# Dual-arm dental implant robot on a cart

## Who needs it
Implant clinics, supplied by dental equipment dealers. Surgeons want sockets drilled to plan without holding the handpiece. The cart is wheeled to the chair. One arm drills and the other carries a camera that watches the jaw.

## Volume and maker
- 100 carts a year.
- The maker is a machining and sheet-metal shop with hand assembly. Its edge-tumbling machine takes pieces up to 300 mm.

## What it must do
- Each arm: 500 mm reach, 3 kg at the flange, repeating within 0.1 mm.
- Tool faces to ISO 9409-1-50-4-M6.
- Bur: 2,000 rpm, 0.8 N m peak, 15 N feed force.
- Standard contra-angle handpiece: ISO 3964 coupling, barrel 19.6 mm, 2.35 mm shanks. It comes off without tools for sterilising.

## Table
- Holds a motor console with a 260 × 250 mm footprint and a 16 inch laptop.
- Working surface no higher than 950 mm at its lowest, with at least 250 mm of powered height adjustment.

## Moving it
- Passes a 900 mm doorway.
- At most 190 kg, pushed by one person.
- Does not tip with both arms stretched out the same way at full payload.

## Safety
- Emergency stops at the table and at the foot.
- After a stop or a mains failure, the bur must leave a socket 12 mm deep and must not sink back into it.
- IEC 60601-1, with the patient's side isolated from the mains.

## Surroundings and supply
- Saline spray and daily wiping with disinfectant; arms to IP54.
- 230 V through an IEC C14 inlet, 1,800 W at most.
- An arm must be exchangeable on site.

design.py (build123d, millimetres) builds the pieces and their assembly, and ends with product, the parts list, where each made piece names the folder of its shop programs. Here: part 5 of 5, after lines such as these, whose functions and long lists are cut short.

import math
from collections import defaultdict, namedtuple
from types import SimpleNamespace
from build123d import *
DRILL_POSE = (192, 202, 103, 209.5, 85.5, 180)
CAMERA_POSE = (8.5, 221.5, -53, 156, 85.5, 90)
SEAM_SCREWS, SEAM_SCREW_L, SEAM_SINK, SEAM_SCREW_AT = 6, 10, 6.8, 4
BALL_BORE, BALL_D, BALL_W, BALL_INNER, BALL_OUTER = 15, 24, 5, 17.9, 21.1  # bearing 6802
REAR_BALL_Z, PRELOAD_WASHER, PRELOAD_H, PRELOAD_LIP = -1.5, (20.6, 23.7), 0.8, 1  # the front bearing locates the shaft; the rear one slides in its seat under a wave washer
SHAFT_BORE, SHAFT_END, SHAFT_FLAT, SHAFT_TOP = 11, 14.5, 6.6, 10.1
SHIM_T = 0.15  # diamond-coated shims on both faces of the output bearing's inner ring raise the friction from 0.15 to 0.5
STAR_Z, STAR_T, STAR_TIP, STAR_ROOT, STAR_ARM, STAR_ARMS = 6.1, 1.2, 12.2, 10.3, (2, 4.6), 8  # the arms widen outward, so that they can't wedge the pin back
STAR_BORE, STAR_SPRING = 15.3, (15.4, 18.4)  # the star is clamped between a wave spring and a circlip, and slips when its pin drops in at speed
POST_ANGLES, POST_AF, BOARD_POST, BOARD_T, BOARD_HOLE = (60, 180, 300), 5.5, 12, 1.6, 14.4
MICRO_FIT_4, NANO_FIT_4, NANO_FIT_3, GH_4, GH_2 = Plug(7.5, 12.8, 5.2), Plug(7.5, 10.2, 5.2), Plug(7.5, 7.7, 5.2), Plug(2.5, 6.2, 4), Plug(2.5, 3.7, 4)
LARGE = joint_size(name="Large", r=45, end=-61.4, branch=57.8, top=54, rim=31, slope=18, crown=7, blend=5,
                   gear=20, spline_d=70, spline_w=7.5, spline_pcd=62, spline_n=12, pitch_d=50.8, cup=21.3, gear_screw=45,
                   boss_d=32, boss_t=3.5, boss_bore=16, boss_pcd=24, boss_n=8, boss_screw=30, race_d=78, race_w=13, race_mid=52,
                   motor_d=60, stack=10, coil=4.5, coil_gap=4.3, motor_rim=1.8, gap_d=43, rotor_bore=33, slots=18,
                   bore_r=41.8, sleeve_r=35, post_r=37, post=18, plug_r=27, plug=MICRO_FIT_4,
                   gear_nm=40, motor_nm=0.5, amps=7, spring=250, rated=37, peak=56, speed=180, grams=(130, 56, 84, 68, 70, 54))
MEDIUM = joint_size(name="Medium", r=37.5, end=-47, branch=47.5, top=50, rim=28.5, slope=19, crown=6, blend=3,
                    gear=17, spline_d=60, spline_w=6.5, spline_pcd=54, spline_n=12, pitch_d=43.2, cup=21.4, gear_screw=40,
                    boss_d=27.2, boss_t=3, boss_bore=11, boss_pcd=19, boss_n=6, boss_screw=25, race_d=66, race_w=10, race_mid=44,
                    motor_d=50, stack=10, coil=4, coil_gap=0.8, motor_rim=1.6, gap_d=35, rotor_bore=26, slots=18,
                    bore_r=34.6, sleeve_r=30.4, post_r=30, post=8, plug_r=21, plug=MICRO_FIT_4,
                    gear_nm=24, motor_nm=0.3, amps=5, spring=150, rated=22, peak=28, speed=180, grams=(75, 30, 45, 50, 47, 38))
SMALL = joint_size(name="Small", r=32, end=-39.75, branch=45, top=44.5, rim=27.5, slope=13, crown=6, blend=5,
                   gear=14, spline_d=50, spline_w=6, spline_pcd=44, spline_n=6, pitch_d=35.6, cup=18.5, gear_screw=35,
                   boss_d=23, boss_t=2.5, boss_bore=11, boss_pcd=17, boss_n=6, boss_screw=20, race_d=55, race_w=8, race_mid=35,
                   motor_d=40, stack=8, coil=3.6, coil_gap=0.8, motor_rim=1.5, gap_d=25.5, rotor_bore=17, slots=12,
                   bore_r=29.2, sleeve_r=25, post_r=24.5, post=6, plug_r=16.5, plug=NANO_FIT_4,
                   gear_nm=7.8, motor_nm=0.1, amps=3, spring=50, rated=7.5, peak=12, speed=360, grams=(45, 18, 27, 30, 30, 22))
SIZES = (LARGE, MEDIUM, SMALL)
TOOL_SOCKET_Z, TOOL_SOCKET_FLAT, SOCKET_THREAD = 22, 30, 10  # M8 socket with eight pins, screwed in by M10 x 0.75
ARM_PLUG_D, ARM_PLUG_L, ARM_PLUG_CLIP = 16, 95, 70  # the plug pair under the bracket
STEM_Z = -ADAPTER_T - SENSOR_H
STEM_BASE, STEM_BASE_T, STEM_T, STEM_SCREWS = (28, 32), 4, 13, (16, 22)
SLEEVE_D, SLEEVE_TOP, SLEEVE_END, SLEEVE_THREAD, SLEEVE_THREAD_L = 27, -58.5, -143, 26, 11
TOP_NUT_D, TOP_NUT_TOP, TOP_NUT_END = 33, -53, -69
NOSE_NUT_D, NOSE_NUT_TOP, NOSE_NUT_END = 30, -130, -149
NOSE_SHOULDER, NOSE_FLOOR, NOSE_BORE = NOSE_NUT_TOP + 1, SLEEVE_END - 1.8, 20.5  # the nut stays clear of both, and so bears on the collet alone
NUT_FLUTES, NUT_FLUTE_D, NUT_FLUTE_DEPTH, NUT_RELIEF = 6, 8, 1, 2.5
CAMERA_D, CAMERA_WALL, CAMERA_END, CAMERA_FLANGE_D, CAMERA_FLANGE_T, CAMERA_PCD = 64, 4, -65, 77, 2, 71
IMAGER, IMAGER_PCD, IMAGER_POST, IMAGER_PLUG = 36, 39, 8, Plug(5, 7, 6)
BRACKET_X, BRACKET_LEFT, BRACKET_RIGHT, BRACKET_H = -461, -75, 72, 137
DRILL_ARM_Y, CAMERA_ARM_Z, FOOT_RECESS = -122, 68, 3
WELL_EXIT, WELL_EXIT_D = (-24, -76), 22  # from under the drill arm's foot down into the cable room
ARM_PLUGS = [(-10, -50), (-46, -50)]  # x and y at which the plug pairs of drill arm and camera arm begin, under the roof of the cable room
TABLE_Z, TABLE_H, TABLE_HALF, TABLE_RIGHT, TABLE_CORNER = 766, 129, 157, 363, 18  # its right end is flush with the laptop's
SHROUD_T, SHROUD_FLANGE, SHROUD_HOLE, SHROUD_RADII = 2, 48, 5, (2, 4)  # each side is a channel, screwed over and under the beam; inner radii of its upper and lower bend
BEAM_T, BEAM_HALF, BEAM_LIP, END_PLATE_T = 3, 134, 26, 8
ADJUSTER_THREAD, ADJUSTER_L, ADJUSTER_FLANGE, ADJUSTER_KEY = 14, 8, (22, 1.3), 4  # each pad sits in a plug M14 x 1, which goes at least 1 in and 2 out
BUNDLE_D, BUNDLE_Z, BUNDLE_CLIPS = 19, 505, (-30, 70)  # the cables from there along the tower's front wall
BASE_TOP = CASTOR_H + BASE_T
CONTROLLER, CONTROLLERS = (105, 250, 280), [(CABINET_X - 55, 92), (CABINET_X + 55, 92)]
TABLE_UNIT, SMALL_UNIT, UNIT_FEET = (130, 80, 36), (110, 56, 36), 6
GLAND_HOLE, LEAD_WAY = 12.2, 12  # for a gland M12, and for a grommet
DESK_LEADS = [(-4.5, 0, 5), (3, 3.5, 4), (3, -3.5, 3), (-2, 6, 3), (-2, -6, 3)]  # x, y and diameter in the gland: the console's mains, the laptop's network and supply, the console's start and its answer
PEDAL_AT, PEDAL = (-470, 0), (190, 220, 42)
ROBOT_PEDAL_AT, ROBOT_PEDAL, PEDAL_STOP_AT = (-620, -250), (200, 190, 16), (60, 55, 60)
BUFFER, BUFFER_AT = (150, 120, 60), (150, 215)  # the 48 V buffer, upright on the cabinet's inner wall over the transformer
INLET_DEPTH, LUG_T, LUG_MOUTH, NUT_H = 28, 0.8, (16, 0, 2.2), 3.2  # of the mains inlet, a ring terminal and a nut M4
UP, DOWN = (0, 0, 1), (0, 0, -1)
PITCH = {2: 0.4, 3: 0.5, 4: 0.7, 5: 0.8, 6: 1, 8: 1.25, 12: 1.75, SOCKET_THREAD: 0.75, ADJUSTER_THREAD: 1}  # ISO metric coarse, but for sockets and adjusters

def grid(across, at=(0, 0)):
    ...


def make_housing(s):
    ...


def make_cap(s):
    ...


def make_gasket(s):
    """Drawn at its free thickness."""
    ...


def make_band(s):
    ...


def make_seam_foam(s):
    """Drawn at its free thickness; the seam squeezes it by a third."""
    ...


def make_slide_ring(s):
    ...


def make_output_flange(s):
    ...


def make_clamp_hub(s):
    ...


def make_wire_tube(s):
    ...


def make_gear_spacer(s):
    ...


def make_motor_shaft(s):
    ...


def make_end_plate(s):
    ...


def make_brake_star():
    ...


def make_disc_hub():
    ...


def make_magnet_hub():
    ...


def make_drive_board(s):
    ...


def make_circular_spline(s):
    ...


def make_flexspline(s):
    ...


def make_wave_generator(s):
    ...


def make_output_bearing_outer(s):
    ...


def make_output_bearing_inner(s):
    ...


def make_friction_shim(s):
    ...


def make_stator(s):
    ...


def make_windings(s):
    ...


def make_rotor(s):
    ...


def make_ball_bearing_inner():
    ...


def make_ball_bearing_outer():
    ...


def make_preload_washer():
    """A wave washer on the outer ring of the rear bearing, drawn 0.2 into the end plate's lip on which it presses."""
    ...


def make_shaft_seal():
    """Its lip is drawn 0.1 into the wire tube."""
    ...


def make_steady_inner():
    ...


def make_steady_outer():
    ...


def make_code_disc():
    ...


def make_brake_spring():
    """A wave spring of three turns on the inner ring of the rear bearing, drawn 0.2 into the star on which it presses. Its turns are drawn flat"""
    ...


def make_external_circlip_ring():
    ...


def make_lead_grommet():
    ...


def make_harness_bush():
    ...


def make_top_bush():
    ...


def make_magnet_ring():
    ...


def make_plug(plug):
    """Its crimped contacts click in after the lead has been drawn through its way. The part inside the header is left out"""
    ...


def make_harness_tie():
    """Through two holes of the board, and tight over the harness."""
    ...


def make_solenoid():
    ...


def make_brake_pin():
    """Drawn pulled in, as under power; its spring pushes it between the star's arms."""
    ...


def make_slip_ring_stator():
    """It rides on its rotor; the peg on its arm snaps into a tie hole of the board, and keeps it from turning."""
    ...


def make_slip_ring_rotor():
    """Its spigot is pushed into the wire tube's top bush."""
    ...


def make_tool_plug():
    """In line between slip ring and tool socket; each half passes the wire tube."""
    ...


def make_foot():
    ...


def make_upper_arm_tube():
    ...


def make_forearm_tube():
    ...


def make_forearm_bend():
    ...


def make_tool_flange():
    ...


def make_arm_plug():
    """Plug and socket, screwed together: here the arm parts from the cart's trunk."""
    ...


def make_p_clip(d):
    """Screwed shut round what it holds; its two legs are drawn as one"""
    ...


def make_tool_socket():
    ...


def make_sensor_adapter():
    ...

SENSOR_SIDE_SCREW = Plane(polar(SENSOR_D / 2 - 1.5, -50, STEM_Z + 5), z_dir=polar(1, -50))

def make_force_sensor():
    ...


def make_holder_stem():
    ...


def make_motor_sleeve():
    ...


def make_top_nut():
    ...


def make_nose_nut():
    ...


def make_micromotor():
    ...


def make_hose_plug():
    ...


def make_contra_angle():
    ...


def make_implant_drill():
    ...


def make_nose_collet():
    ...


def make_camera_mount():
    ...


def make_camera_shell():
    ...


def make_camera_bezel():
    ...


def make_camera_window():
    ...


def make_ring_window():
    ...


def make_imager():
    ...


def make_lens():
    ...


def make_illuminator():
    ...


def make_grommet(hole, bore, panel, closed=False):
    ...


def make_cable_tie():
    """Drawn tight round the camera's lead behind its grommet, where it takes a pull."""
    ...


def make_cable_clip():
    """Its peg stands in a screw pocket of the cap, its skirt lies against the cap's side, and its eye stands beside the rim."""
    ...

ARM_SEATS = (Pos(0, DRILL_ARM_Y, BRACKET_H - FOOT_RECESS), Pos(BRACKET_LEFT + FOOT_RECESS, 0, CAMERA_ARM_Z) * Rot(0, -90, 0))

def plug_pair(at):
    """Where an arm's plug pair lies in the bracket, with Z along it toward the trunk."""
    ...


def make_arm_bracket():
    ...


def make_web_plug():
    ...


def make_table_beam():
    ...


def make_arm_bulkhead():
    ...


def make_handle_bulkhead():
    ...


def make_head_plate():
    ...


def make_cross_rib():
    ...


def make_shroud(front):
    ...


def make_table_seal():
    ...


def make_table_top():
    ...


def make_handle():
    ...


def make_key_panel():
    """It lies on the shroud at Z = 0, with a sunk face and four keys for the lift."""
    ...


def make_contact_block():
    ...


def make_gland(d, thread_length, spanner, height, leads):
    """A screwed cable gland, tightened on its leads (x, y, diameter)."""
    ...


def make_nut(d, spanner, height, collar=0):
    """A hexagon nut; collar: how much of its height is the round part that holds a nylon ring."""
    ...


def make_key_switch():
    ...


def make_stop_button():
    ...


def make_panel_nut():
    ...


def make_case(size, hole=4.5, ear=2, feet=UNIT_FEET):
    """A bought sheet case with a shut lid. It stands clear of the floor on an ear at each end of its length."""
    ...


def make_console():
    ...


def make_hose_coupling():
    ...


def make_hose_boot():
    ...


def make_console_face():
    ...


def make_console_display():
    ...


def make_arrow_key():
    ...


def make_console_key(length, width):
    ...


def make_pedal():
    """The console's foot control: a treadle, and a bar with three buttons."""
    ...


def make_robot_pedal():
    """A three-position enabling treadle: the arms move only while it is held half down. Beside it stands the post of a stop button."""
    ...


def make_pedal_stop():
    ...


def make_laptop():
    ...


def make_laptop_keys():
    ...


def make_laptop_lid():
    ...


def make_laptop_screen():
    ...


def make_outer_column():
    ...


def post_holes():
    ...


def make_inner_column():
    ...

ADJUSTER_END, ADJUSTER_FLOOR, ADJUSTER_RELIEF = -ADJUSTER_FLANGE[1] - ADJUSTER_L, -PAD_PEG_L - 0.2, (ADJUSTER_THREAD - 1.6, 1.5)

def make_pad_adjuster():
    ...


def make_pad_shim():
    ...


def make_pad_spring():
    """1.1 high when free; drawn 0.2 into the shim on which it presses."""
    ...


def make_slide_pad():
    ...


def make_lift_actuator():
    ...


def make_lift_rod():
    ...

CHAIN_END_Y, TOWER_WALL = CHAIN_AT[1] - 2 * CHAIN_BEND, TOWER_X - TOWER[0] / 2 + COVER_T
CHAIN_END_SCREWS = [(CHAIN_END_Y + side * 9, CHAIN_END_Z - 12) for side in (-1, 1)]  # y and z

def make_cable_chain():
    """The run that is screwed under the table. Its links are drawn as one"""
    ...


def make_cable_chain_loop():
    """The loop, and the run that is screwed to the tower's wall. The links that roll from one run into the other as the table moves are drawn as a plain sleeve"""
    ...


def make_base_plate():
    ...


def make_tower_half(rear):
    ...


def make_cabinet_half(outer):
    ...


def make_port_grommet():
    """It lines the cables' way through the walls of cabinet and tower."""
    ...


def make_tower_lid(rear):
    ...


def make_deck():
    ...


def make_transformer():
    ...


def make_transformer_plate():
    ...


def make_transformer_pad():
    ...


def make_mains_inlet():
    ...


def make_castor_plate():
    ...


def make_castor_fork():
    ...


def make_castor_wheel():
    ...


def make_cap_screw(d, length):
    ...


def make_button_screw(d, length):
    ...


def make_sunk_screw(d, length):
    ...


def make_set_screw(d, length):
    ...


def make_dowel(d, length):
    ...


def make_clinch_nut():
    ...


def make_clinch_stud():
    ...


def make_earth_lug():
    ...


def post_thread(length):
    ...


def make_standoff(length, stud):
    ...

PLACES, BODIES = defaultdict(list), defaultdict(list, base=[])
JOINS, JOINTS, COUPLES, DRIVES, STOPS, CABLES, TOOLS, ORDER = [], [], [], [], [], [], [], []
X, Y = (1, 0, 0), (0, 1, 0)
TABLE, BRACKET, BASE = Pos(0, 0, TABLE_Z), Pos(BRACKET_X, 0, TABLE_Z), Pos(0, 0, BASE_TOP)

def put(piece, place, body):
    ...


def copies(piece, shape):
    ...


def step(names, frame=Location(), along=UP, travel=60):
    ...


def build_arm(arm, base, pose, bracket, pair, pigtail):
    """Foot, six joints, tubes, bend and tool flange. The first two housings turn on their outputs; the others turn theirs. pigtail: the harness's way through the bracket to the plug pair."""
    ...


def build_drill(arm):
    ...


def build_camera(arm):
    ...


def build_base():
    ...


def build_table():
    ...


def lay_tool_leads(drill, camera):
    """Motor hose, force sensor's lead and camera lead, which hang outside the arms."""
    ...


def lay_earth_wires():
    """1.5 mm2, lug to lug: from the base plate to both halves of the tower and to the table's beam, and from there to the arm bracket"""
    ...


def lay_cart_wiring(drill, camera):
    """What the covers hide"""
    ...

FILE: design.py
def build_cart():
    base = build_base()
    bracket, table, desk = build_table()
    (x, y), well, pairs = WELL_EXIT, BRACKET_H - FOOT_RECESS - 16, [BRACKET * plug_pair(at) for at in ARM_PLUGS]
    slot = Vector(x, y - DRILL_ARM_Y).normalized()
    drill = build_arm("drill", BRACKET * ARM_SEATS[0], DRILL_POSE, bracket, pairs[0],
                      [((0, DRILL_ARM_Y, well + 10), DOWN), (tuple(Vector(0, DRILL_ARM_Y, well) + slot * 10), tuple(slot)), (tuple(Vector(x, y, well) - slot * 10), tuple(slot)), ((x, y, well - 12), DOWN)])
    camera = build_arm("camera", BRACKET * ARM_SEATS[1], CAMERA_POSE, bracket, pairs[1],
                       [((-60, 0, CAMERA_ARM_Z), X), ((-46, -14, CAMERA_ARM_Z), (0, -1, 0)), ((-46, -58, CAMERA_ARM_Z), (0, -1, 0)), ((-46, -70, CAMERA_ARM_Z + 12), UP)])
    steps = base + table + camera.steps + build_camera(camera) + drill.steps + build_drill(drill) + desk
    ORDER.extend(steps + [step(put("Pedal", Pos(*PEDAL_AT, 0), "base"), along=(-1, 0, 0), travel=200),
                          step([put("Robot pedal", Pos(*ROBOT_PEDAL_AT, 0), "base"), put("Pedal stop", Pos(*ROBOT_PEDAL_AT, 0) * Pos(PEDAL_STOP_AT), "base")], along=(-1, 0, 0), travel=200)])
    lay_tool_leads(drill, camera)
    lay_cart_wiring(drill, camera)
    lay_earth_wires()
    return drill, camera


# ---- The list of pieces
ALUMINIUM, CASTING, PROFILE = "aluminium 6061-T6", "aluminium A356", "aluminium 6063-T6"
STEEL, SHEET, SHAFT_STEEL, STAINLESS = "mild steel S235", "steel DC01", "steel C45", "stainless steel 304"
CAP_PLASTIC, TOP_PLASTIC, PAD_PLASTIC, SLIDE_PLASTIC, RUBBER, FOAM = "PP", "ABS", "acetal (POM)", "PTFE", "rubber NBR", "foam"
BRIGHT, BLACK, GREY, WHITE, DARK, KEYS = "anodised aluminium", "black anodised", "#858685 paint", "#ecedec paint", "#687070", "#eeece8 plastic"
EARTH_WIRE = "green and yellow plastic"


def made(name, material, finish):
    return {name: {"folder": name.lower().replace(" ", "_"), "material": material, "finish": finish}}


def bought(what, material, **parts):
    """A bought unit: each of its pieces with finish, grams and perhaps threads."""
    return {name.replace("_", " "): {"bought": what, "material": material, "finish": finish, "grams": grams, **({"threads": list(threads)} if threads else {})}
            for name, (finish, grams, *threads) in parts.items()}


def thread(male, d, start, end, pitch=None):
    return {"male": male, "d": d, "pitch": pitch or PITCH[d], "from": list(start), "to": list(end)}

def joint_pieces(s):
    n, g = s.name, s.grams
    return {
        **made(f"{n} housing", CASTING, GREY), **made(f"{n} cap", CAP_PLASTIC, "#b9dde6 plastic"), **made(f"{n} gasket", FOAM, "black rubber"),
        **made(f"{n} band", RUBBER, "black rubber"), **made(f"{n} slide ring", SLIDE_PLASTIC, "dark grey plastic"), **made(f"{n} seam foam", FOAM, "black rubber"),
        **made(f"{n} output flange", ALUMINIUM, "aluminium"), **made(f"{n} clamp hub", SHAFT_STEEL, "blackened steel"), **made(f"{n} wire tube", STAINLESS, "stainless steel"),
        **made(f"{n} gear spacer", ALUMINIUM, "aluminium"), **made(f"{n} motor shaft", SHAFT_STEEL, "steel"), **made(f"{n} end plate", ALUMINIUM, "aluminium"), **made(f"{n} drive board", "FR4", "green"),
        **bought(f"strain wave reducer, cup component set {s.gear}, 100 to 1, {s.gear_nm} N m, wave generator bored {SHAFT_END}", "alloy steel",
                 **{f"{n} circular spline": ("grey steel", g[0]), f"{n} flexspline": ("bright steel", g[1]), f"{n} wave generator": ("bright steel", g[2])}),
        **bought(f"sealed crossed roller output bearing for gear size {s.gear}, {s.boss_bore} x {s.race_d} x {s.race_w}, with bolt holes", "bearing steel",
                 **{f"{n} output bearing {ring_}": ("steel", round(0.0056 * (outer ** 2 - inner ** 2) * s.race_w)) for ring_, inner, outer in (("outer", s.race_mid, s.race_d), ("inner", s.boss_bore, s.race_mid))}),
        **bought(f"diamond-coated friction shim {s.boss_bore} x {s.boss_d} x {SHIM_T}, for gear size {s.gear}", "steel", **{f"{n} friction shim": ("nickel", round(0.005 * (s.boss_d ** 2 - s.boss_bore ** 2) * SHIM_T, 2))}),
        **bought(f"multi-turn wave spring washer {STAR_SPRING[0]} x {STAR_SPRING[1]}, {s.spring} N at a height of {STAR_Z - REAR_BALL_Z - BALL_W:.1f}", "stainless spring steel", **{f"{n} brake spring": ("steel", 0.6)}),
        **bought(f"frameless torque motor {s.motor_d} x {s.stack}, bore {s.rotor_bore}, {s.motor_nm} N m, 48 V", "laminated silicon steel",
                 **{f"{n} stator": ("steel", g[3]), f"{n} windings": ("copper", g[4]), f"{n} rotor": ("nickel", g[5])})}


def standoff(name, length, stud):
    return bought(f"male-female hexagon standoff M3 x {length} + {stud}, 5.5 across flats, brass", "brass",
                  **{name: ("brass", 0.2 * length + 0.2, thread(True, 3, (0, 0, 0), (0, 0, -stud)), thread(False, 3, (0, 0, length), (0, 0, length - post_thread(length))))})


def pieces():
    standards = {"Screw": "ISO4762", "Button screw": "ISO7380", "Sunk screw": "ISO10642", "Set screw": "ISO4026", "Dowel": "ISO2338"}
    side = SENSOR_SIDE_SCREW
    listed = {
        **joint_pieces(LARGE), **joint_pieces(MEDIUM), **joint_pieces(SMALL),
        **made("Brake star", STAINLESS, "stainless steel"), **made("Disc hub", ALUMINIUM, "aluminium"), **made("Magnet hub", ALUMINIUM, "aluminium"),
        **made("Foot", ALUMINIUM, BRIGHT), **made("Upper arm tube", ALUMINIUM, BRIGHT),
        **made("Forearm bend", CASTING, GREY), **made("Forearm tube", ALUMINIUM, BRIGHT), **made("Tool flange", ALUMINIUM, BRIGHT),
        **made("Sensor adapter", ALUMINIUM, BRIGHT), **made("Holder stem", ALUMINIUM, BLACK), **made("Motor sleeve", ALUMINIUM, BLACK), **made("Top nut", ALUMINIUM, BLACK), **made("Nose nut", ALUMINIUM, BLACK),
        **made("Nose collet", STAINLESS, "stainless steel"), **made("Table seal", RUBBER, "black rubber"),
        **made("Camera mount", ALUMINIUM, BLACK), **made("Camera shell", ALUMINIUM, BLACK), **made("Camera bezel", ALUMINIUM, BLACK),
        **made("Arm bracket", ALUMINIUM, "aluminium"), **made("Table beam", STEEL, WHITE), **made("Arm bulkhead", STEEL, WHITE), **made("Handle bulkhead", STEEL, WHITE), **made("Head plate", STEEL, WHITE),
        **made("Cross rib", STEEL, WHITE),
        **made("Front shroud", SHEET, WHITE), **made("Rear shroud", SHEET, WHITE), **made("Table top", TOP_PLASTIC, f"{DARK} plastic"), **made("Handle", ALUMINIUM, f"{DARK} paint"),
        **made("Outer column", PROFILE, BRIGHT), **made("Inner column", PROFILE, BRIGHT), **made("Slide pad", PAD_PLASTIC, "white plastic"), **made("Pad adjuster", STAINLESS, "stainless steel"),
        **made("Base plate", STEEL, WHITE), **made("Front tower half", SHEET, WHITE), **made("Rear tower half", SHEET, WHITE), **made("Tower lid", SHEET, WHITE),
        **made("Rear tower lid", SHEET, WHITE), **made("Transformer plate", STEEL, "zinc steel"), **made("Transformer pad", RUBBER, "black rubber"),
        **made("Inner cabinet half", SHEET, WHITE), **made("Outer cabinet half", SHEET, WHITE), **made("Deck", TOP_PLASTIC, f"{DARK} plastic"),
        "Ball bearing inner": {"bought": "BEARING 6802"}, "Ball bearing outer": {"bought": "BEARING 6802"},
        "Clinch stud": {"bought": "STUD M4x12"}, "Nut M4": {"bought": "ISO4032 M4"}, "Lock nut M4": {"bought": "ISO10511 M4"},
        "Clinch nut": {"bought": "CLINCH M4"}, "Seam screw": {"bought": f"ISO10642 M3x{SEAM_SCREW_L}"}, "Solenoid screw": {"bought": "ISO4762 M2x4"},
        **{name: {"bought": f"{standards[kind]} {size}"} for name in PLACES for kind, _, size in [name.rpartition(" ")] if kind in standards},
        **standoff("Board post", BOARD_POST, 8), **{name: entry for s in SIZES for name, entry in standoff(f"Cap post {s.post}", s.post, 6).items()},
        **bought("pull solenoid 12 x 10 x 8, 144 ohm, 1 W held and 48 V for 50 ms to pull in, stroke 1.8, with a hardened locking pin of 3 and a return spring of 0.5 N", "steel",
                 Brake_solenoid=("zinc steel", 6), Brake_pin=("steel", 1.1)),
        **bought(f"wave washer for a bearing of 24, {PRELOAD_WASHER[0]} x {PRELOAD_WASHER[1]}, 30 N at a height of {PRELOAD_H}", "spring steel", Preload_washer=("steel", 0.2)),
        **bought("sealed miniature ball bearing MR128-2RS, 8 x 12 x 3.5", "bearing steel", Steady_bearing_inner=("steel", 0.4), Steady_bearing_outer=("steel", 0.6)),
        **bought("radial lip seal G 8 x 12 x 3", RUBBER, Shaft_seal=("black rubber", 0.3)),
        **bought("flanged cable bush 6 x 5, flange 11", "silicone", Top_bush=("black rubber", 0.15)),
        **bought("keyed latching crimp plug Micro-Fit+, 4 ways, 12.5 A, contacts for AWG 20 to 16", "PA66", Harness_plug=("black plastic", 1.4)),
        **bought("keyed latching crimp plug Nano-Fit, 4 ways, 8 A, contacts for AWG 22 to 20", "PA66", Small_harness_plug=("black plastic", 0.9)),
        **bought("keyed latching crimp plug Nano-Fit, 3 ways, 8 A, contacts for AWG 22 to 20", "PA66", Motor_plug=("black plastic", 0.7)),
        **bought("keyed latching crimp plug GH, 2 ways, 50 V 1 A", "PA66", Brake_plug=("white plastic", 0.1)),
        **bought("keyed latching crimp plug GH, 4 ways, 50 V 1 A", "PA66", Slip_ring_plug=("white plastic", 0.15)),
        **bought("keyed in-line plug and socket 4 mm, 4 ways, 2 A", "PA66", Tool_plug=("black plastic", 0.4)),
        **bought("cable tie 2.5 x 60", "PA66", Harness_tie=("white plastic", 0.1)),
        **bought("shaft circlip DIN 471 15 x 1, groove 14.3 x 1.1", "spring steel", Circlip=("blackened steel", 0.72)),
        **bought("cable grommet 4.5 x 3.3, groove 3", "silicone", Lead_grommet=("black rubber", 0.05)),
        **bought("flanged cable bush 8 x 6, flange 10.5", "silicone", Harness_bush=("black rubber", 0.5)),
        **bought("in-line plug and socket M12 L, 4 pins and a leading earth pin, 63 V, 16 A", "brass and plastic", Arm_plug=("black plastic", 45)),
        **bought("P-clip 16, nylon", "PA66", Plug_clip=("white plastic", 1.8)), **bought("P-clip 19, nylon", "PA66", Bundle_clip=("white plastic", 2)),
        **bought("keyed latching crimp plug, 8 ways, 1 A", "PA66", Imager_plug=("white plastic", 0.4)),
        **bought("keyed latching crimp plug, 2 ways, 1 A", "PA66", Illuminator_plug=("white plastic", 0.1)),
        **bought("cable tie 2.5", "PA66", Cable_tie=("black plastic", 0.1)),
        **bought("reflective optical encoder ring 32 x 26.4, 1150 lines and an index", "aluminium", Code_disc=("chrome", 0.4)),
        **bought("diametric magnet ring 24 x 10 x 3, N42SH, for an absolute encoder", "neodymium", Magnet_ring=("nickel", 8.4)),
        **bought("flat slip ring 18 x 5.5, 4 ways, 2 A, with torque arm", "plastic and gold contacts", Slip_ring_stator=("black plastic", 2), Slip_ring_rotor=("black plastic", 0.8)),
        **bought("circular connector M8, 8 pins, panel, 30 V, with cap", "brass", Tool_socket=("nickel", 8, thread(True, SOCKET_THREAD, (0, 0, 0), (0, 0, -12)))),
        **bought("circular connector M8, 8 pins, panel, 30 V, with its cable plug", "brass and plastic", Lead_socket=("black plastic", 12, thread(True, SOCKET_THREAD, (0, 0, 0), (0, 0, -12)))),
        **bought("six-axis force and torque sensor 200 N and 10 N m, 24 V, Ethernet", "aluminium", Force_sensor=(BLACK, 220, thread(False, 3, side.origin, side.origin - side.z_dir * 7),
                                                                                                      *[thread(False, 4, (x, y, STEM_Z), (x, y, STEM_Z + 8)) for x, y in grid(STEM_SCREWS)])),
        **bought("motor hose plug with strain relief", "plastic", Hose_plug=("#38343c plastic", 12)),
        **bought("implant gear motor set: brushless micromotor 40000 rpm, 0.055 N m, and 20 to 1 contra-angle on ISO 3964 with index nose, with a drill of 2.0", "stainless steel",
                 **{"Micromotor": ("stainless steel", 110), "Contra-angle": ("stainless steel", 70), "Implant drill": ("steel", 0.8)}),
        **bought("infrared board camera 120 Hz, 24 V 2 W, Ethernet, 5 V out, with lens", "glass-epoxy, aluminium and glass", Imager=("green", 14), Lens=("#2b2a38 plastic", 12)),
        **bought("infrared LED ring 850 nm, 5 V 1 W, on an aluminium board 44 x 28", "aluminium", Illuminator=("black plastic", 3)),
        **bought("infrared window 26 x 2", "glass", Camera_window=("clear", 2.7)),
        **bought("infrared pass filter glass, ring 41 x 30 x 1", "glass", Ring_window=("#101014 plastic", 1.5)),
        **bought("cable grommet 6 x 4, groove 4", "rubber", Camera_grommet=("black rubber", 0.3)),
        **bought("closed grommet 6, groove 4", "rubber", Camera_plug=("black rubber", 0.4)),
        **bought("cable grommet 12 x 8, groove 3", "rubber", Beam_grommet=("black rubber", 0.7)),
        **bought("cable gland M12 x 1.5, cable 3.5 to 7 mm, nylon", "PA6", Cable_gland=("grey plastic", 4, thread(True, 12, (0, 0, 0), (0, 0, -8), 1.5))),
        **bought("locknut M12 x 1.5, nylon", "PA6", Gland_nut=("grey plastic", 1, thread(False, 12, (0, 0, 0), (0, 0, 5), 1.5))),
        **bought("screw-on cable eye for 4 mm", "PA6", Cable_clip=("#b9d2e6 plastic", 0.5)),
        **bought("self-adhesive membrane key panel for a lift, 4 keys, 5 V", "plastic", Key_panel=("#e6e7e6 plastic", 70)),
        **bought("panel key switch 22 mm, 2 positions, maintained, with key and ring", "zinc and plastic", Key_switch=("chrome", 60, thread(True, 22, (0, 0, 0), (0, 0, -16), 1.5))),
        **bought("snap-on contact block for a panel switch, 2 NO, 24 V 2 A", "plastic", Key_contacts=("black plastic", 22)),
        **bought("snap-on contact block for a stop button, 2 NC, 24 V 2 A", "plastic", Stop_contacts=("black plastic", 22)),
        **bought("emergency stop button 22 mm, 40 mm head, twist release", "plastic", Stop_button=("red plastic", 35, thread(True, 22, (0, 0, 0), (0, 0, -16), 1.5))),
        **bought("panel nut M22 x 1.5", "plastic", Panel_nut=("black plastic", 3, thread(False, 22, (0, 0, -SHROUD_T), (0, 0, -SHROUD_T - 6), 1.5))),
        **bought("implant motor console 230 V 150 W, with irrigation pump, enable and remote start inputs and a motor-running output", "plastic", Console=("#f0f0f2 plastic", 1800), Console_face=("#b4b9c2 plastic", 20),
                 Console_display=("#3f414e plastic", 6), Arrow_key=(KEYS, 0.2), Enter_key=(KEYS, 0.2), Menu_key=(KEYS, 0.1), Hose_coupling=("chrome", 16), Hose_boot=("dark grey plastic", 1.5)),
        **bought("foot switch with treadle and three buttons, 5 V", "plastic", Pedal=("#4d5866 plastic", 900)),
        **bought("safety foot switch with a three-position enabling treadle and an emergency stop, two channels each, 24 V", "plastic", Robot_pedal=("yellow plastic", 1100), Pedal_stop=("red plastic", 30)),
        **bought("earth ring terminal M4 with lock washer teeth, 1.5 mm2", "brass", Earth_lug=("tin", 1.5)),
        **bought("cable gland M25 x 1.5, long thread, with a seal for five cables, nylon", "PA6", Desk_gland=("dark grey plastic", 22, thread(True, 25, (0, 0, 0), (0, 0, -22), 1.5))),
        **bought("locknut M25 x 1.5, nylon", "PA6", Desk_gland_nut=("grey plastic", 3, thread(False, 25, (0, 0, 0), (0, 0, 6), 1.5))),
        **bought("oblong cable grommet 60 x 32, groove 6", "rubber", Port_grommet=("black rubber", 5)),
        **bought("shim ring DIN 988 8 x 14 x 0.5", "spring steel", Pad_shim=("steel", 0.4)),
        **bought("disc spring 18 x 8.2 x 0.5, 1.1 high, 220 N at a height of 0.8", "spring steel 51CrV4", Pad_spring=("blackened steel", 0.8)),
        **bought("programmable safety relay in a case, two channels, contacts 230 V 6 A and separate 24 V enable outputs", "sheet steel", Safety_relay=("yellow paint", 350)),
        **bought("enclosed medical power supply 230 V 135 W, 19.5 V 6 A out", "sheet steel", Laptop_supply=("black paint", 380)),
        **bought("laptop 16 inch, 19.5 V", "plastic", Laptop=("#34343e plastic", 1750), Laptop_keys=("#1c1c20 plastic", 100), Laptop_lid=("#1a1a1c plastic", 300), Laptop_screen=("#10161c plastic", 300)),
        **bought("in-line electric linear actuator 24 V, 2500 N, 10 mm/s, stroke 300, self-locking lead screw, end switches", "steel",
                 Lift_actuator=("aluminium", 2600), Lift_rod=("stainless steel", 700, thread(False, 12, (0, 0, TABLE_Z - BASE_TOP), (0, 0, TABLE_Z - BASE_TOP - 24)))),
        **bought("closed cable chain 27 x 42, radius 55, 850 long, with two end brackets and their strain relief", "PA6",
                 Cable_chain=("black plastic", 400), Cable_chain_loop=("black plastic", 390, *[thread(False, 4, (TOWER_WALL, y, z), (TOWER_WALL + 8, y, z)) for y, z in CHAIN_END_SCREWS])),
        **bought("robot controller 230 V 650 W, 48 V 12 A out, electronically fused, with safety board, brake chopper and terminals for a 48 V buffer", "sheet steel", Arm_controller=("light grey paint", 7500)),
        **bought("DC UPS with ultracapacitors, 48 V, 3 kJ, two channels of 12 A", "sheet steel", Supply_buffer=("light grey paint", 1200)),
        **bought("lift driver 230 V 150 W, 24 V 5 A out, with enable input", "sheet steel", Lift_driver=("black paint", 550)),
        **bought("Ethernet switch, 8 ports, 230 V 40 W, with 24 V 1 A out", "sheet steel", Network_switch=("dark grey paint", 400)),
        **bought("medical isolation transformer 230 V 2000 VA, toroidal, potted, with inrush limiter, 8 A breaker on the secondary and thermal fuse", "steel and copper", Transformer=("black plastic", 14000)),
        **bought("IEC appliance inlet C14, 230 V 10 A, with two-pole switch and two fuses T 10 A, snap-in, 2 mm", "plastic", Mains_inlet=("black plastic", 25)),
        **bought("locking medical swivel castor 100 mm, polyurethane tread, 150 kg", "zinc steel", Castor_plate=("zinc steel", 295), Castor_fork=("zinc steel", 424), Castor_wheel=("grey rubber", 198))}
    for name in ("Cable tie", "Harness tie", "Preload washer", "Pad spring", "Plug clip", "Bundle clip", *(f"{s.name} brake spring" for s in SIZES)):
        listed[name]["flexible"] = True
    for name, finish in (("Button screw M3x6", "stainless steel"), ("Screw M5x16", "stainless steel"), ("Set screw M3x8", "stainless steel"), ("Sunk screw M4x10", WHITE)):
        listed[name]["finish"] = finish
    nut = lambda low, high, male=False: thread(male, SLEEVE_THREAD, (0, 0, low), (0, 0, high), 1)
    listed["Motor sleeve"]["threads"] = [nut(SLEEVE_TOP - SLEEVE_THREAD_L + 2, SLEEVE_TOP, True), nut(SLEEVE_END, NOSE_SHOULDER - 2, True)]
    listed["Top nut"]["threads"] = [nut(TOP_NUT_END, SLEEVE_TOP - 2)]
    listed["Nose nut"]["threads"] = [nut(NOSE_FLOOR + NUT_RELIEF, NOSE_NUT_TOP)]
    listed["Pad adjuster"]["threads"] = [thread(True, ADJUSTER_THREAD, (0, 0, -ADJUSTER_FLANGE[1] - ADJUSTER_RELIEF[1]), (0, 0, ADJUSTER_END))]
    listed["Inner column"]["threads"] = [thread(False, hole.d, hole.at, Vector(hole.at) + Vector(hole.along) * hole.thread) for hole in post_holes()]
    return {name: entry for name, entry in listed.items() if PLACES[name]}


def arm_at(arm, *angles):
    return {f"{arm} J{k}": angle for k, angle in enumerate(angles, 1)}


OVER_SITE, IN_SITE = (-27.5, -13.5, -24.5, -54, 0.5, 43), (-32.5, -12.5, -31.5, -59.5, -1, 47.5)

if __name__ == "__main__":
    build_cart()
    assembly = Compound(children=[
        *copies("Large housing", make_housing(LARGE)),  # Large housing
        *copies("Large cap", make_cap(LARGE)),  # Large cap
        *copies("Large gasket", make_gasket(LARGE)),  # Large gasket
        *copies("Large band", make_band(LARGE)),  # Large band
        *copies("Large slide ring", make_slide_ring(LARGE)),  # Large slide ring
        *copies("Large seam foam", make_seam_foam(LARGE)),  # Large seam foam
        *copies("Large output flange", make_output_flange(LARGE)),  # Large output flange
        *copies("Large clamp hub", make_clamp_hub(LARGE)),  # Large clamp hub
        *copies("Large wire tube", make_wire_tube(LARGE)),  # Large wire tube
        *copies("Large gear spacer", make_gear_spacer(LARGE)),  # Large gear spacer
        *copies("Large motor shaft", make_motor_shaft(LARGE)),  # Large motor shaft
        *copies("Large end plate", make_end_plate(LARGE)),  # Large end plate
        *copies("Large drive board", make_drive_board(LARGE)),  # Large drive board
        *copies("Large circular spline", make_circular_spline(LARGE)),  # Large circular spline
        *copies("Large flexspline", make_flexspline(LARGE)),  # Large flexspline
        *copies("Large wave generator", make_wave_generator(LARGE)),  # Large wave generator
        *copies("Large output bearing outer", make_output_bearing_outer(LARGE)),  # Large output bearing outer
        *copies("Large output bearing inner", make_output_bearing_inner(LARGE)),  # Large output bearing inner
        *copies("Large stator", make_stator(LARGE)),  # Large stator
        *copies("Large windings", make_windings(LARGE)),  # Large windings
        *copies("Large rotor", make_rotor(LARGE)),  # Large rotor
        *copies("Large friction shim", make_friction_shim(LARGE)),  # Large friction shim
        *copies("Large brake spring", make_brake_spring()),  # Large brake spring
        *copies("Medium housing", make_housing(MEDIUM)),  # Medium housing
        *copies("Medium cap", make_cap(MEDIUM)),  # Medium cap
        *copies("Medium gasket", make_gasket(MEDIUM)),  # Medium gasket
        *copies("Medium band", make_band(MEDIUM)),  # Medium band
        *copies("Medium slide ring", make_slide_ring(MEDIUM)),  # Medium slide ring
        *copies("Medium seam foam", make_seam_foam(MEDIUM)),  # Medium seam foam
        *copies("Medium output flange", make_output_flange(MEDIUM)),  # Medium output flange
        *copies("Medium clamp hub", make_clamp_hub(MEDIUM)),  # Medium clamp hub
        *copies("Medium wire tube", make_wire_tube(MEDIUM)),  # Medium wire tube
        *copies("Medium gear spacer", make_gear_spacer(MEDIUM)),  # Medium gear spacer
        *copies("Medium motor shaft", make_motor_shaft(MEDIUM)),  # Medium motor shaft
        *copies("Medium end plate", make_end_plate(MEDIUM)),  # Medium end plate
        *copies("Medium drive board", make_drive_board(MEDIUM)),  # Medium drive board
        *copies("Medium circular spline", make_circular_spline(MEDIUM)),  # Medium circular spline
        *copies("Medium flexspline", make_flexspline(MEDIUM)),  # Medium flexspline
        *copies("Medium wave generator", make_wave_generator(MEDIUM)),  # Medium wave generator
        *copies("Medium output bearing outer", make_output_bearing_outer(MEDIUM)),  # Medium output bearing outer
        *copies("Medium output bearing inner", make_output_bearing_inner(MEDIUM)),  # Medium output bearing inner
        *copies("Medium stator", make_stator(MEDIUM)),  # Medium stator
        *copies("Medium windings", make_windings(MEDIUM)),  # Medium windings
        *copies("Medium rotor", make_rotor(MEDIUM)),  # Medium rotor
        *copies("Medium friction shim", make_friction_shim(MEDIUM)),  # Medium friction shim
        *copies("Medium brake spring", make_brake_spring()),  # Medium brake spring
        *copies("Small housing", make_housing(SMALL)),  # Small housing
        *copies("Small cap", make_cap(SMALL)),  # Small cap
        *copies("Small gasket", make_gasket(SMALL)),  # Small gasket
        *copies("Small band", make_band(SMALL)),  # Small band
        *copies("Small slide ring", make_slide_ring(SMALL)),  # Small slide ring
        *copies("Small seam foam", make_seam_foam(SMALL)),  # Small seam foam
        *copies("Small output flange", make_output_flange(SMALL)),  # Small output flange
        *copies("Small clamp hub", make_clamp_hub(SMALL)),  # Small clamp hub
        *copies("Small wire tube", make_wire_tube(SMALL)),  # Small wire tube
        *copies("Small gear spacer", make_gear_spacer(SMALL)),  # Small gear spacer
        *copies("Small motor shaft", make_motor_shaft(SMALL)),  # Small motor shaft
        *copies("Small end plate", make_end_plate(SMALL)),  # Small end plate
        *copies("Small drive board", make_drive_board(SMALL)),  # Small drive board
        *copies("Small circular spline", make_circular_spline(SMALL)),  # Small circular spline
        *copies("Small flexspline", make_flexspline(SMALL)),  # Small flexspline
        *copies("Small wave generator", make_wave_generator(SMALL)),  # Small wave generator
        *copies("Small output bearing outer", make_output_bearing_outer(SMALL)),  # Small output bearing outer
        *copies("Small output bearing inner", make_output_bearing_inner(SMALL)),  # Small output bearing inner
        *copies("Small stator", make_stator(SMALL)),  # Small stator
        *copies("Small windings", make_windings(SMALL)),  # Small windings
        *copies("Small rotor", make_rotor(SMALL)),  # Small rotor
        *copies("Small friction shim", make_friction_shim(SMALL)),  # Small friction shim
        *copies("Small brake spring", make_brake_spring()),  # Small brake spring
        *copies("Brake star", make_brake_star()),  # Brake star
        *copies("Lead grommet", make_lead_grommet()),  # Lead grommet
        *copies("Harness bush", make_harness_bush()),  # Harness bush
        *copies("Arm plug", make_arm_plug()),  # Arm plug
        *copies("Nose collet", make_nose_collet()),  # Nose collet
        *copies("Cable tie", make_cable_tie()),  # Cable tie
        *copies("Brake pin", make_brake_pin()),  # Brake pin
        *copies("Ball bearing inner", make_ball_bearing_inner()),  # Ball bearing inner
        *copies("Ball bearing outer", make_ball_bearing_outer()),  # Ball bearing outer
        *copies("Code disc", make_code_disc()),  # Code disc
        *copies("Magnet ring", make_magnet_ring()),  # Magnet ring
        *copies("Disc hub", make_disc_hub()),  # Disc hub
        *copies("Magnet hub", make_magnet_hub()),  # Magnet hub
        *copies("Top bush", make_top_bush()),  # Top bush
        *copies("Shaft seal", make_shaft_seal()),  # Shaft seal
        *copies("Steady bearing inner", make_steady_inner()),  # Steady bearing inner
        *copies("Steady bearing outer", make_steady_outer()),  # Steady bearing outer
        *copies("Preload washer", make_preload_washer()),  # Preload washer
        *copies("Harness tie", make_harness_tie()),  # Harness tie
        *copies("Harness plug", make_plug(MICRO_FIT_4)),  # Harness plug
        *copies("Small harness plug", make_plug(NANO_FIT_4)),  # Small harness plug
        *copies("Motor plug", make_plug(NANO_FIT_3)),  # Motor plug
        *copies("Brake plug", make_plug(GH_2)),  # Brake plug
        *copies("Slip ring plug", make_plug(GH_4)),  # Slip ring plug
        *copies("Tool plug", make_tool_plug()),  # Tool plug
        *copies("Slip ring stator", make_slip_ring_stator()),  # Slip ring stator
        *copies("Slip ring rotor", make_slip_ring_rotor()),  # Slip ring rotor
        *copies("Foot", make_foot()),  # Foot
        *copies("Upper arm tube", make_upper_arm_tube()),  # Upper arm tube
        *copies("Forearm bend", make_forearm_bend()),  # Forearm bend
        *copies("Forearm tube", make_forearm_tube()),  # Forearm tube
        *copies("Tool flange", make_tool_flange()),  # Tool flange
        *copies("Tool socket", make_tool_socket()),  # Tool socket
        *copies("Sensor adapter", make_sensor_adapter()),  # Sensor adapter
        *copies("Force sensor", make_force_sensor()),  # Force sensor
        *copies("Holder stem", make_holder_stem()),  # Holder stem
        *copies("Motor sleeve", make_motor_sleeve()),  # Motor sleeve
        *copies("Top nut", make_top_nut()),  # Top nut
        *copies("Nose nut", make_nose_nut()),  # Nose nut
        *copies("Micromotor", make_micromotor()),  # Micromotor
        *copies("Hose plug", make_hose_plug()),  # Hose plug
        *copies("Contra-angle", make_contra_angle()),  # Contra-angle
        *copies("Implant drill", make_implant_drill()),  # Implant drill
        *copies("Camera mount", make_camera_mount()),  # Camera mount
        *copies("Camera shell", make_camera_shell()),  # Camera shell
        *copies("Camera bezel", make_camera_bezel()),  # Camera bezel
        *copies("Camera window", make_camera_window()),  # Camera window
        *copies("Ring window", make_ring_window()),  # Ring window
        *copies("Imager", make_imager()),  # Imager
        *copies("Lens", make_lens()),  # Lens
        *copies("Illuminator", make_illuminator()),  # Illuminator
        *copies("Arm bracket", make_arm_bracket()),  # Arm bracket
        *copies("Table beam", make_table_beam()),  # Table beam
        *copies("Arm bulkhead", make_arm_bulkhead()),  # Arm bulkhead
        *copies("Handle bulkhead", make_handle_bulkhead()),  # Handle bulkhead
        *copies("Head plate", make_head_plate()),  # Head plate
        *copies("Cross rib", make_cross_rib()),  # Cross rib
        *copies("Clinch stud", make_clinch_stud()),  # Clinch stud
        *copies("Port grommet", make_port_grommet()),  # Port grommet
        *copies("Pad shim", make_pad_shim()),  # Pad shim
        *copies("Table seal", make_table_seal()),  # Table seal
        *copies("Plug clip", make_p_clip(ARM_PLUG_D)),  # Plug clip
        *copies("Bundle clip", make_p_clip(BUNDLE_D)),  # Bundle clip
        *copies("Imager plug", make_plug(IMAGER_PLUG)),  # Imager plug
        *copies("Illuminator plug", make_plug(GH_2)),  # Illuminator plug
        *copies("Pad spring", make_pad_spring()),  # Pad spring
        *copies("Hose coupling", make_hose_coupling()),  # Hose coupling
        *copies("Hose boot", make_hose_boot()),  # Hose boot
        *copies("Robot pedal", make_robot_pedal()),  # Robot pedal
        *copies("Pedal stop", make_pedal_stop()),  # Pedal stop
        *copies("Table top", make_table_top()),  # Table top
        *copies("Handle", make_handle()),  # Handle
        *copies("Key panel", make_key_panel()),  # Key panel
        *copies("Key switch", make_key_switch()),  # Key switch
        *copies("Stop button", make_stop_button()),  # Stop button
        *copies("Panel nut", make_panel_nut()),  # Panel nut
        *copies("Console", make_console()),  # Console
        *copies("Console face", make_console_face()),  # Console face
        *copies("Console display", make_console_display()),  # Console display
        *copies("Arrow key", make_arrow_key()),  # Arrow key
        *copies("Clinch nut", make_clinch_nut()),  # Clinch nut
        *copies("Earth lug", make_earth_lug()),  # Earth lug
        *copies("Pedal", make_pedal()),  # Pedal
        *copies("Laptop", make_laptop()),  # Laptop
        *copies("Laptop keys", make_laptop_keys()),  # Laptop keys
        *copies("Laptop lid", make_laptop_lid()),  # Laptop lid
        *copies("Laptop screen", make_laptop_screen()),  # Laptop screen
        *copies("Outer column", make_outer_column()),  # Outer column
        *copies("Inner column", make_inner_column()),  # Inner column
        *copies("Slide pad", make_slide_pad()),  # Slide pad
        *copies("Pad adjuster", make_pad_adjuster()),  # Pad adjuster
        *copies("Lift actuator", make_lift_actuator()),  # Lift actuator
        *copies("Lift rod", make_lift_rod()),  # Lift rod
        *copies("Cable chain", make_cable_chain()),  # Cable chain
        *copies("Cable chain loop", make_cable_chain_loop()),  # Cable chain loop
        *copies("Base plate", make_base_plate()),  # Base plate
        *copies("Tower lid", make_tower_lid(rear=False)),  # Tower lid
        *copies("Rear tower lid", make_tower_lid(rear=True)),  # Rear tower lid
        *copies("Deck", make_deck()),  # Deck
        *copies("Transformer", make_transformer()),  # Transformer
        *copies("Transformer plate", make_transformer_plate()),  # Transformer plate
        *copies("Transformer pad", make_transformer_pad()),  # Transformer pad
        *copies("Supply buffer", make_case(BUFFER)),  # Supply buffer
        *copies("Mains inlet", make_mains_inlet()),  # Mains inlet
        *copies("Castor plate", make_castor_plate()),  # Castor plate
        *copies("Castor fork", make_castor_fork()),  # Castor fork
        *copies("Castor wheel", make_castor_wheel()),  # Castor wheel
        *copies("Brake solenoid", make_solenoid()),  # Brake solenoid
        *copies("Camera grommet", make_grommet(6, 4, CAMERA_WALL)),  # Camera grommet
        *copies("Camera plug", make_grommet(6, 4, CAMERA_WALL, closed=True)),  # Camera plug
        *copies("Beam grommet", make_grommet(LEAD_WAY, 8, BEAM_T)),  # Beam grommet
        *copies("Circlip", make_external_circlip_ring()),  # Circlip
        *copies("Cable gland", make_gland(12, 8, 15, 21, [(0, 0, 4.5)])),  # Cable gland
        *copies("Gland nut", make_nut(12, 18, 5)),  # Gland nut
        *copies("Nut M4", make_nut(4, 7, NUT_H)),  # Nut M4
        *copies("Lock nut M4", make_nut(4, 7, 5, collar=1.8)),  # Lock nut M4
        *copies("Key contacts", make_contact_block()),  # Key contacts
        *copies("Stop contacts", make_contact_block()),  # Stop contacts
        *copies("Front tower half", make_tower_half(rear=False)),  # Front tower half
        *copies("Rear tower half", make_tower_half(rear=True)),  # Rear tower half
        *copies("Enter key", make_console_key(22, 10)),  # Enter key
        *copies("Menu key", make_console_key(8, 8)),  # Menu key

        *copies("Desk gland", make_gland(25, 22, 30, 30, DESK_LEADS)),  # Desk gland
        *copies("Desk gland nut", make_nut(25, 32, 6)),  # Desk gland nut
        *copies("Safety relay", make_case(SMALL_UNIT)),  # Safety relay
        *copies("Laptop supply", make_case(SMALL_UNIT)),  # Laptop supply
        *copies("Lead socket", make_web_plug()),  # Lead socket
        *copies("Front shroud", make_shroud(front=True)),  # Front shroud
        *copies("Rear shroud", make_shroud(front=False)),  # Rear shroud
        *copies("Inner cabinet half", make_cabinet_half(outer=False)),  # Inner cabinet half
        *copies("Outer cabinet half", make_cabinet_half(outer=True)),  # Outer cabinet half
        *copies("Arm controller", make_case((CONTROLLER[1], CONTROLLER[0], CONTROLLER[2]), hole=5.5, feet=0)),  # Arm controller
        *copies("Lift driver", make_case(TABLE_UNIT)),  # Lift driver
        *copies("Network switch", make_case(TABLE_UNIT)),  # Network switch
        *copies("Board post", make_standoff(BOARD_POST, 8)),  # Board post
        *copies("Cap post 8", make_standoff(8, 6)),  # Cap post 8
        *copies("Cap post 6", make_standoff(6, 6)),  # Cap post 6
        *copies("Cap post 18", make_standoff(18, 6)),  # Cap post 18
        *copies("Seam screw", make_sunk_screw(3, SEAM_SCREW_L)),  # Seam screw
        *copies("Solenoid screw", make_cap_screw(2, 4)),  # Solenoid screw
        *copies("Set screw M2x3", make_set_screw(2, 3)),  # Set screw M2x3
        *copies("Set screw M3x8", make_set_screw(3, 8)),  # Set screw M3x8
        *copies("Cable clip", make_cable_clip()),  # Cable clip
        *copies("Screw M3x20", make_cap_screw(3, 20)),  # Screw M3x20
        *copies("Screw M3x25", make_cap_screw(3, 25)),  # Screw M3x25
        *copies("Screw M3x30", make_cap_screw(3, 30)),  # Screw M3x30
        *copies("Screw M3x35", make_cap_screw(3, 35)),  # Screw M3x35
        *copies("Screw M3x40", make_cap_screw(3, 40)),  # Screw M3x40
        *copies("Screw M3x45", make_cap_screw(3, 45)),  # Screw M3x45
        *copies("Screw M4x8", make_cap_screw(4, 8)),  # Screw M4x8
        *copies("Screw M4x10", make_cap_screw(4, 10)),  # Screw M4x10
        *copies("Screw M4x12", make_cap_screw(4, 12)),  # Screw M4x12
        *copies("Screw M4x20", make_cap_screw(4, 20)),  # Screw M4x20
        *copies("Screw M5x10", make_cap_screw(5, 10)),  # Screw M5x10
        *copies("Screw M5x16", make_cap_screw(5, 16)),  # Screw M5x16
        *copies("Screw M6x12", make_cap_screw(6, 12)),  # Screw M6x12
        *copies("Screw M6x16", make_cap_screw(6, 16)),  # Screw M6x16
        *copies("Screw M6x20", make_cap_screw(6, 20)),  # Screw M6x20
        *copies("Screw M8x12", make_cap_screw(8, 12)),  # Screw M8x12
        *copies("Screw M8x20", make_cap_screw(8, 20)),  # Screw M8x20
        *copies("Screw M8x30", make_cap_screw(8, 30)),  # Screw M8x30
        *copies("Screw M8x120", make_cap_screw(8, 120)),  # Screw M8x120
        *copies("Screw M12x30", make_cap_screw(12, 30)),  # Screw M12x30
        *copies("Button screw M3x14", make_button_screw(3, 14)),  # Button screw M3x14
        *copies("Button screw M3x6", make_button_screw(3, 6)),  # Button screw M3x6
        *copies("Button screw M4x8", make_button_screw(4, 8)),  # Button screw M4x8
        *copies("Button screw M4x6", make_button_screw(4, 6)),  # Button screw M4x6
        *copies("Button screw M4x10", make_button_screw(4, 10)),  # Button screw M4x10
        *copies("Sunk screw M4x10", make_sunk_screw(4, 10)),  # Sunk screw M4x10
        *copies("Sunk screw M4x20", make_sunk_screw(4, 20)),  # Sunk screw M4x20
        *copies("Sunk screw M4x25", make_sunk_screw(4, 25)),  # Sunk screw M4x25
        *copies("Dowel 3x8", make_dowel(3, 8)),  # Dowel 3x8
        *copies("Dowel 3x10", make_dowel(3, 10)),  # Dowel 3x10
        *copies("Dowel 5x12", make_dowel(5, 12)),  # Dowel 5x12
        *copies("Dowel 6x12", make_dowel(6, 12)),  # Dowel 6x12
        *copies("Dowel 6x16", make_dowel(6, 16)),  # Dowel 6x16
    ])
    product = {
        "name": "Dual-arm dental implant robot",
        "yearly": 100,
        "pieces": pieces(),
        "bodies": dict(BODIES),
        "joins": JOINS,
        # The ranges are the joints' own. Within them the arms can reach each other and the cart, and the planning software stops them short of that
        "joints": sorted(JOINTS, key=lambda joint: ("rotor" in joint["name"] or "brake" in joint["name"])),
        "stops": STOPS,
        "couples": COUPLES,
        "drives": DRIVES,
        "tools": TOOLS,
        # Supply: inlet with switch and fuses, 230 V 10 A -> inrush limiter -> isolation transformer, 2000 VA, and its 8 A breaker -> both arm controllers (650 W each) and, up the chain,
        #   the safety relay. Network switch (40 W) and laptop supply (135 W) are looped from the relay's input; lift driver and console (150 W each) hang on its contacts: 1775 W in all.
        # Earth, each wire on a screw or stud of its own: inlet -> both halves of the cabinet, and the base plate -> both halves of the tower and, up the chain, the table's beam -> arm bracket.
        #   Each controller's earth goes on in its trunk, through the arm plug's fifth pin, to a lug in the foot. Beyond the foot an arm carries nothing but the separated 48 V.
        # Buffer: each controller charges it, and draws on it for its computer, safety board and drives when the mains fails: 3 kJ carry both arms for 2.6 s at full current, 15 s in ordinary use.
        # 48 V 12 A: each arm controller -> trunk -> plug under the bracket -> the six drive boards in a chain, plug to plug, through the wire tubes (red and black; the RS-485 pair is grey).
        #   The three wrists draw 6 A at most, on AWG 20. Each board: a 3-phase bridge -> motor (three leads; 7 A peak in the large joints, 5 A in the medium, 3 A in the small), and a switch ->
        #   brake solenoid (yellow pair; 48 V for 50 ms, then pulsed to a quarter). The magnet ring gives the joint's angle to well within one motor turn, and the code disc's index and lines
        #   give the rest. J6's board passes 12 V 0.6 A and the bus through a slip ring to the tool socket. A TVS array guards the bus at each header.
        # 24 V 5 A: lift driver -> coiled lead -> actuator with its end switches. 24 V 1 A from the switch -> force sensor and camera, with their Ethernet.
        # The console drives the micromotor through the white hose, and reads the pedal. Laptop, controllers, sensor and camera meet at the switch.
        #   Its pump feeds the contra-angle's nozzle through a sterile hose that is fitted for each operation and thrown away
        # Stop: key switch and stop button -> safety relay; the robot pedal's stop button -> the controllers' safety boards; the grey lead joins the two (all in two channels).
        #   Any of them, or a loss of mains, cuts lift and drill at once and stops the arms in category 1: they halt and hold under power, and a bur that is in the jaw is drawn 25 mm
        # Enable: the robot pedal alone commands both feed and bur, and the other foot is free for its stop button. Held half down, it enables the arms, and in a drilling step the relay
        #   starts the console by the first grey lead; the feed runs only while the second reports that the motor turns. Let go or pressed through, it halts both, and the arms hold under power.
        #   The console's own pedal sets coolant, program and direction; its treadle is for drilling by hand, with the arms parked.
        #   The relay enables the lift driver only while both controllers report their arms parked and braked, and the console is locked: at all other times the key panel is dead.
        "cables": CABLES,
        "order": ORDER,
        "show": [{"move": {"lift": 60}, "seconds": 0.8},
                 {"move": {**arm_at("drill", *OVER_SITE), "camera J1": -4}, "seconds": 1.3},
                 {"move": arm_at("camera", 5.5, -14, -34.5, -54.5, -5.5, -12), "seconds": 1.1},
                 {"move": {**arm_at("drill", *IN_SITE), "drill": 3600}, "seconds": 1.3, "steady": True},
                 {"move": {**arm_at("drill", *OVER_SITE), "drill": 5400}, "seconds": 0.7, "steady": True},
                 {"move": arm_at("camera", -4, 0, 0, 0, 0, 0), "seconds": 0.8},
                 {"move": {**arm_at("drill", 0, 0, 0, 0, 0, 0), "camera J1": 0}, "seconds": 0.9},
                 {"move": {"lift": 0}, "seconds": 0.6}],
        "spec": {"grams": 162000, "volts": 230, "watts": 1800},
    }
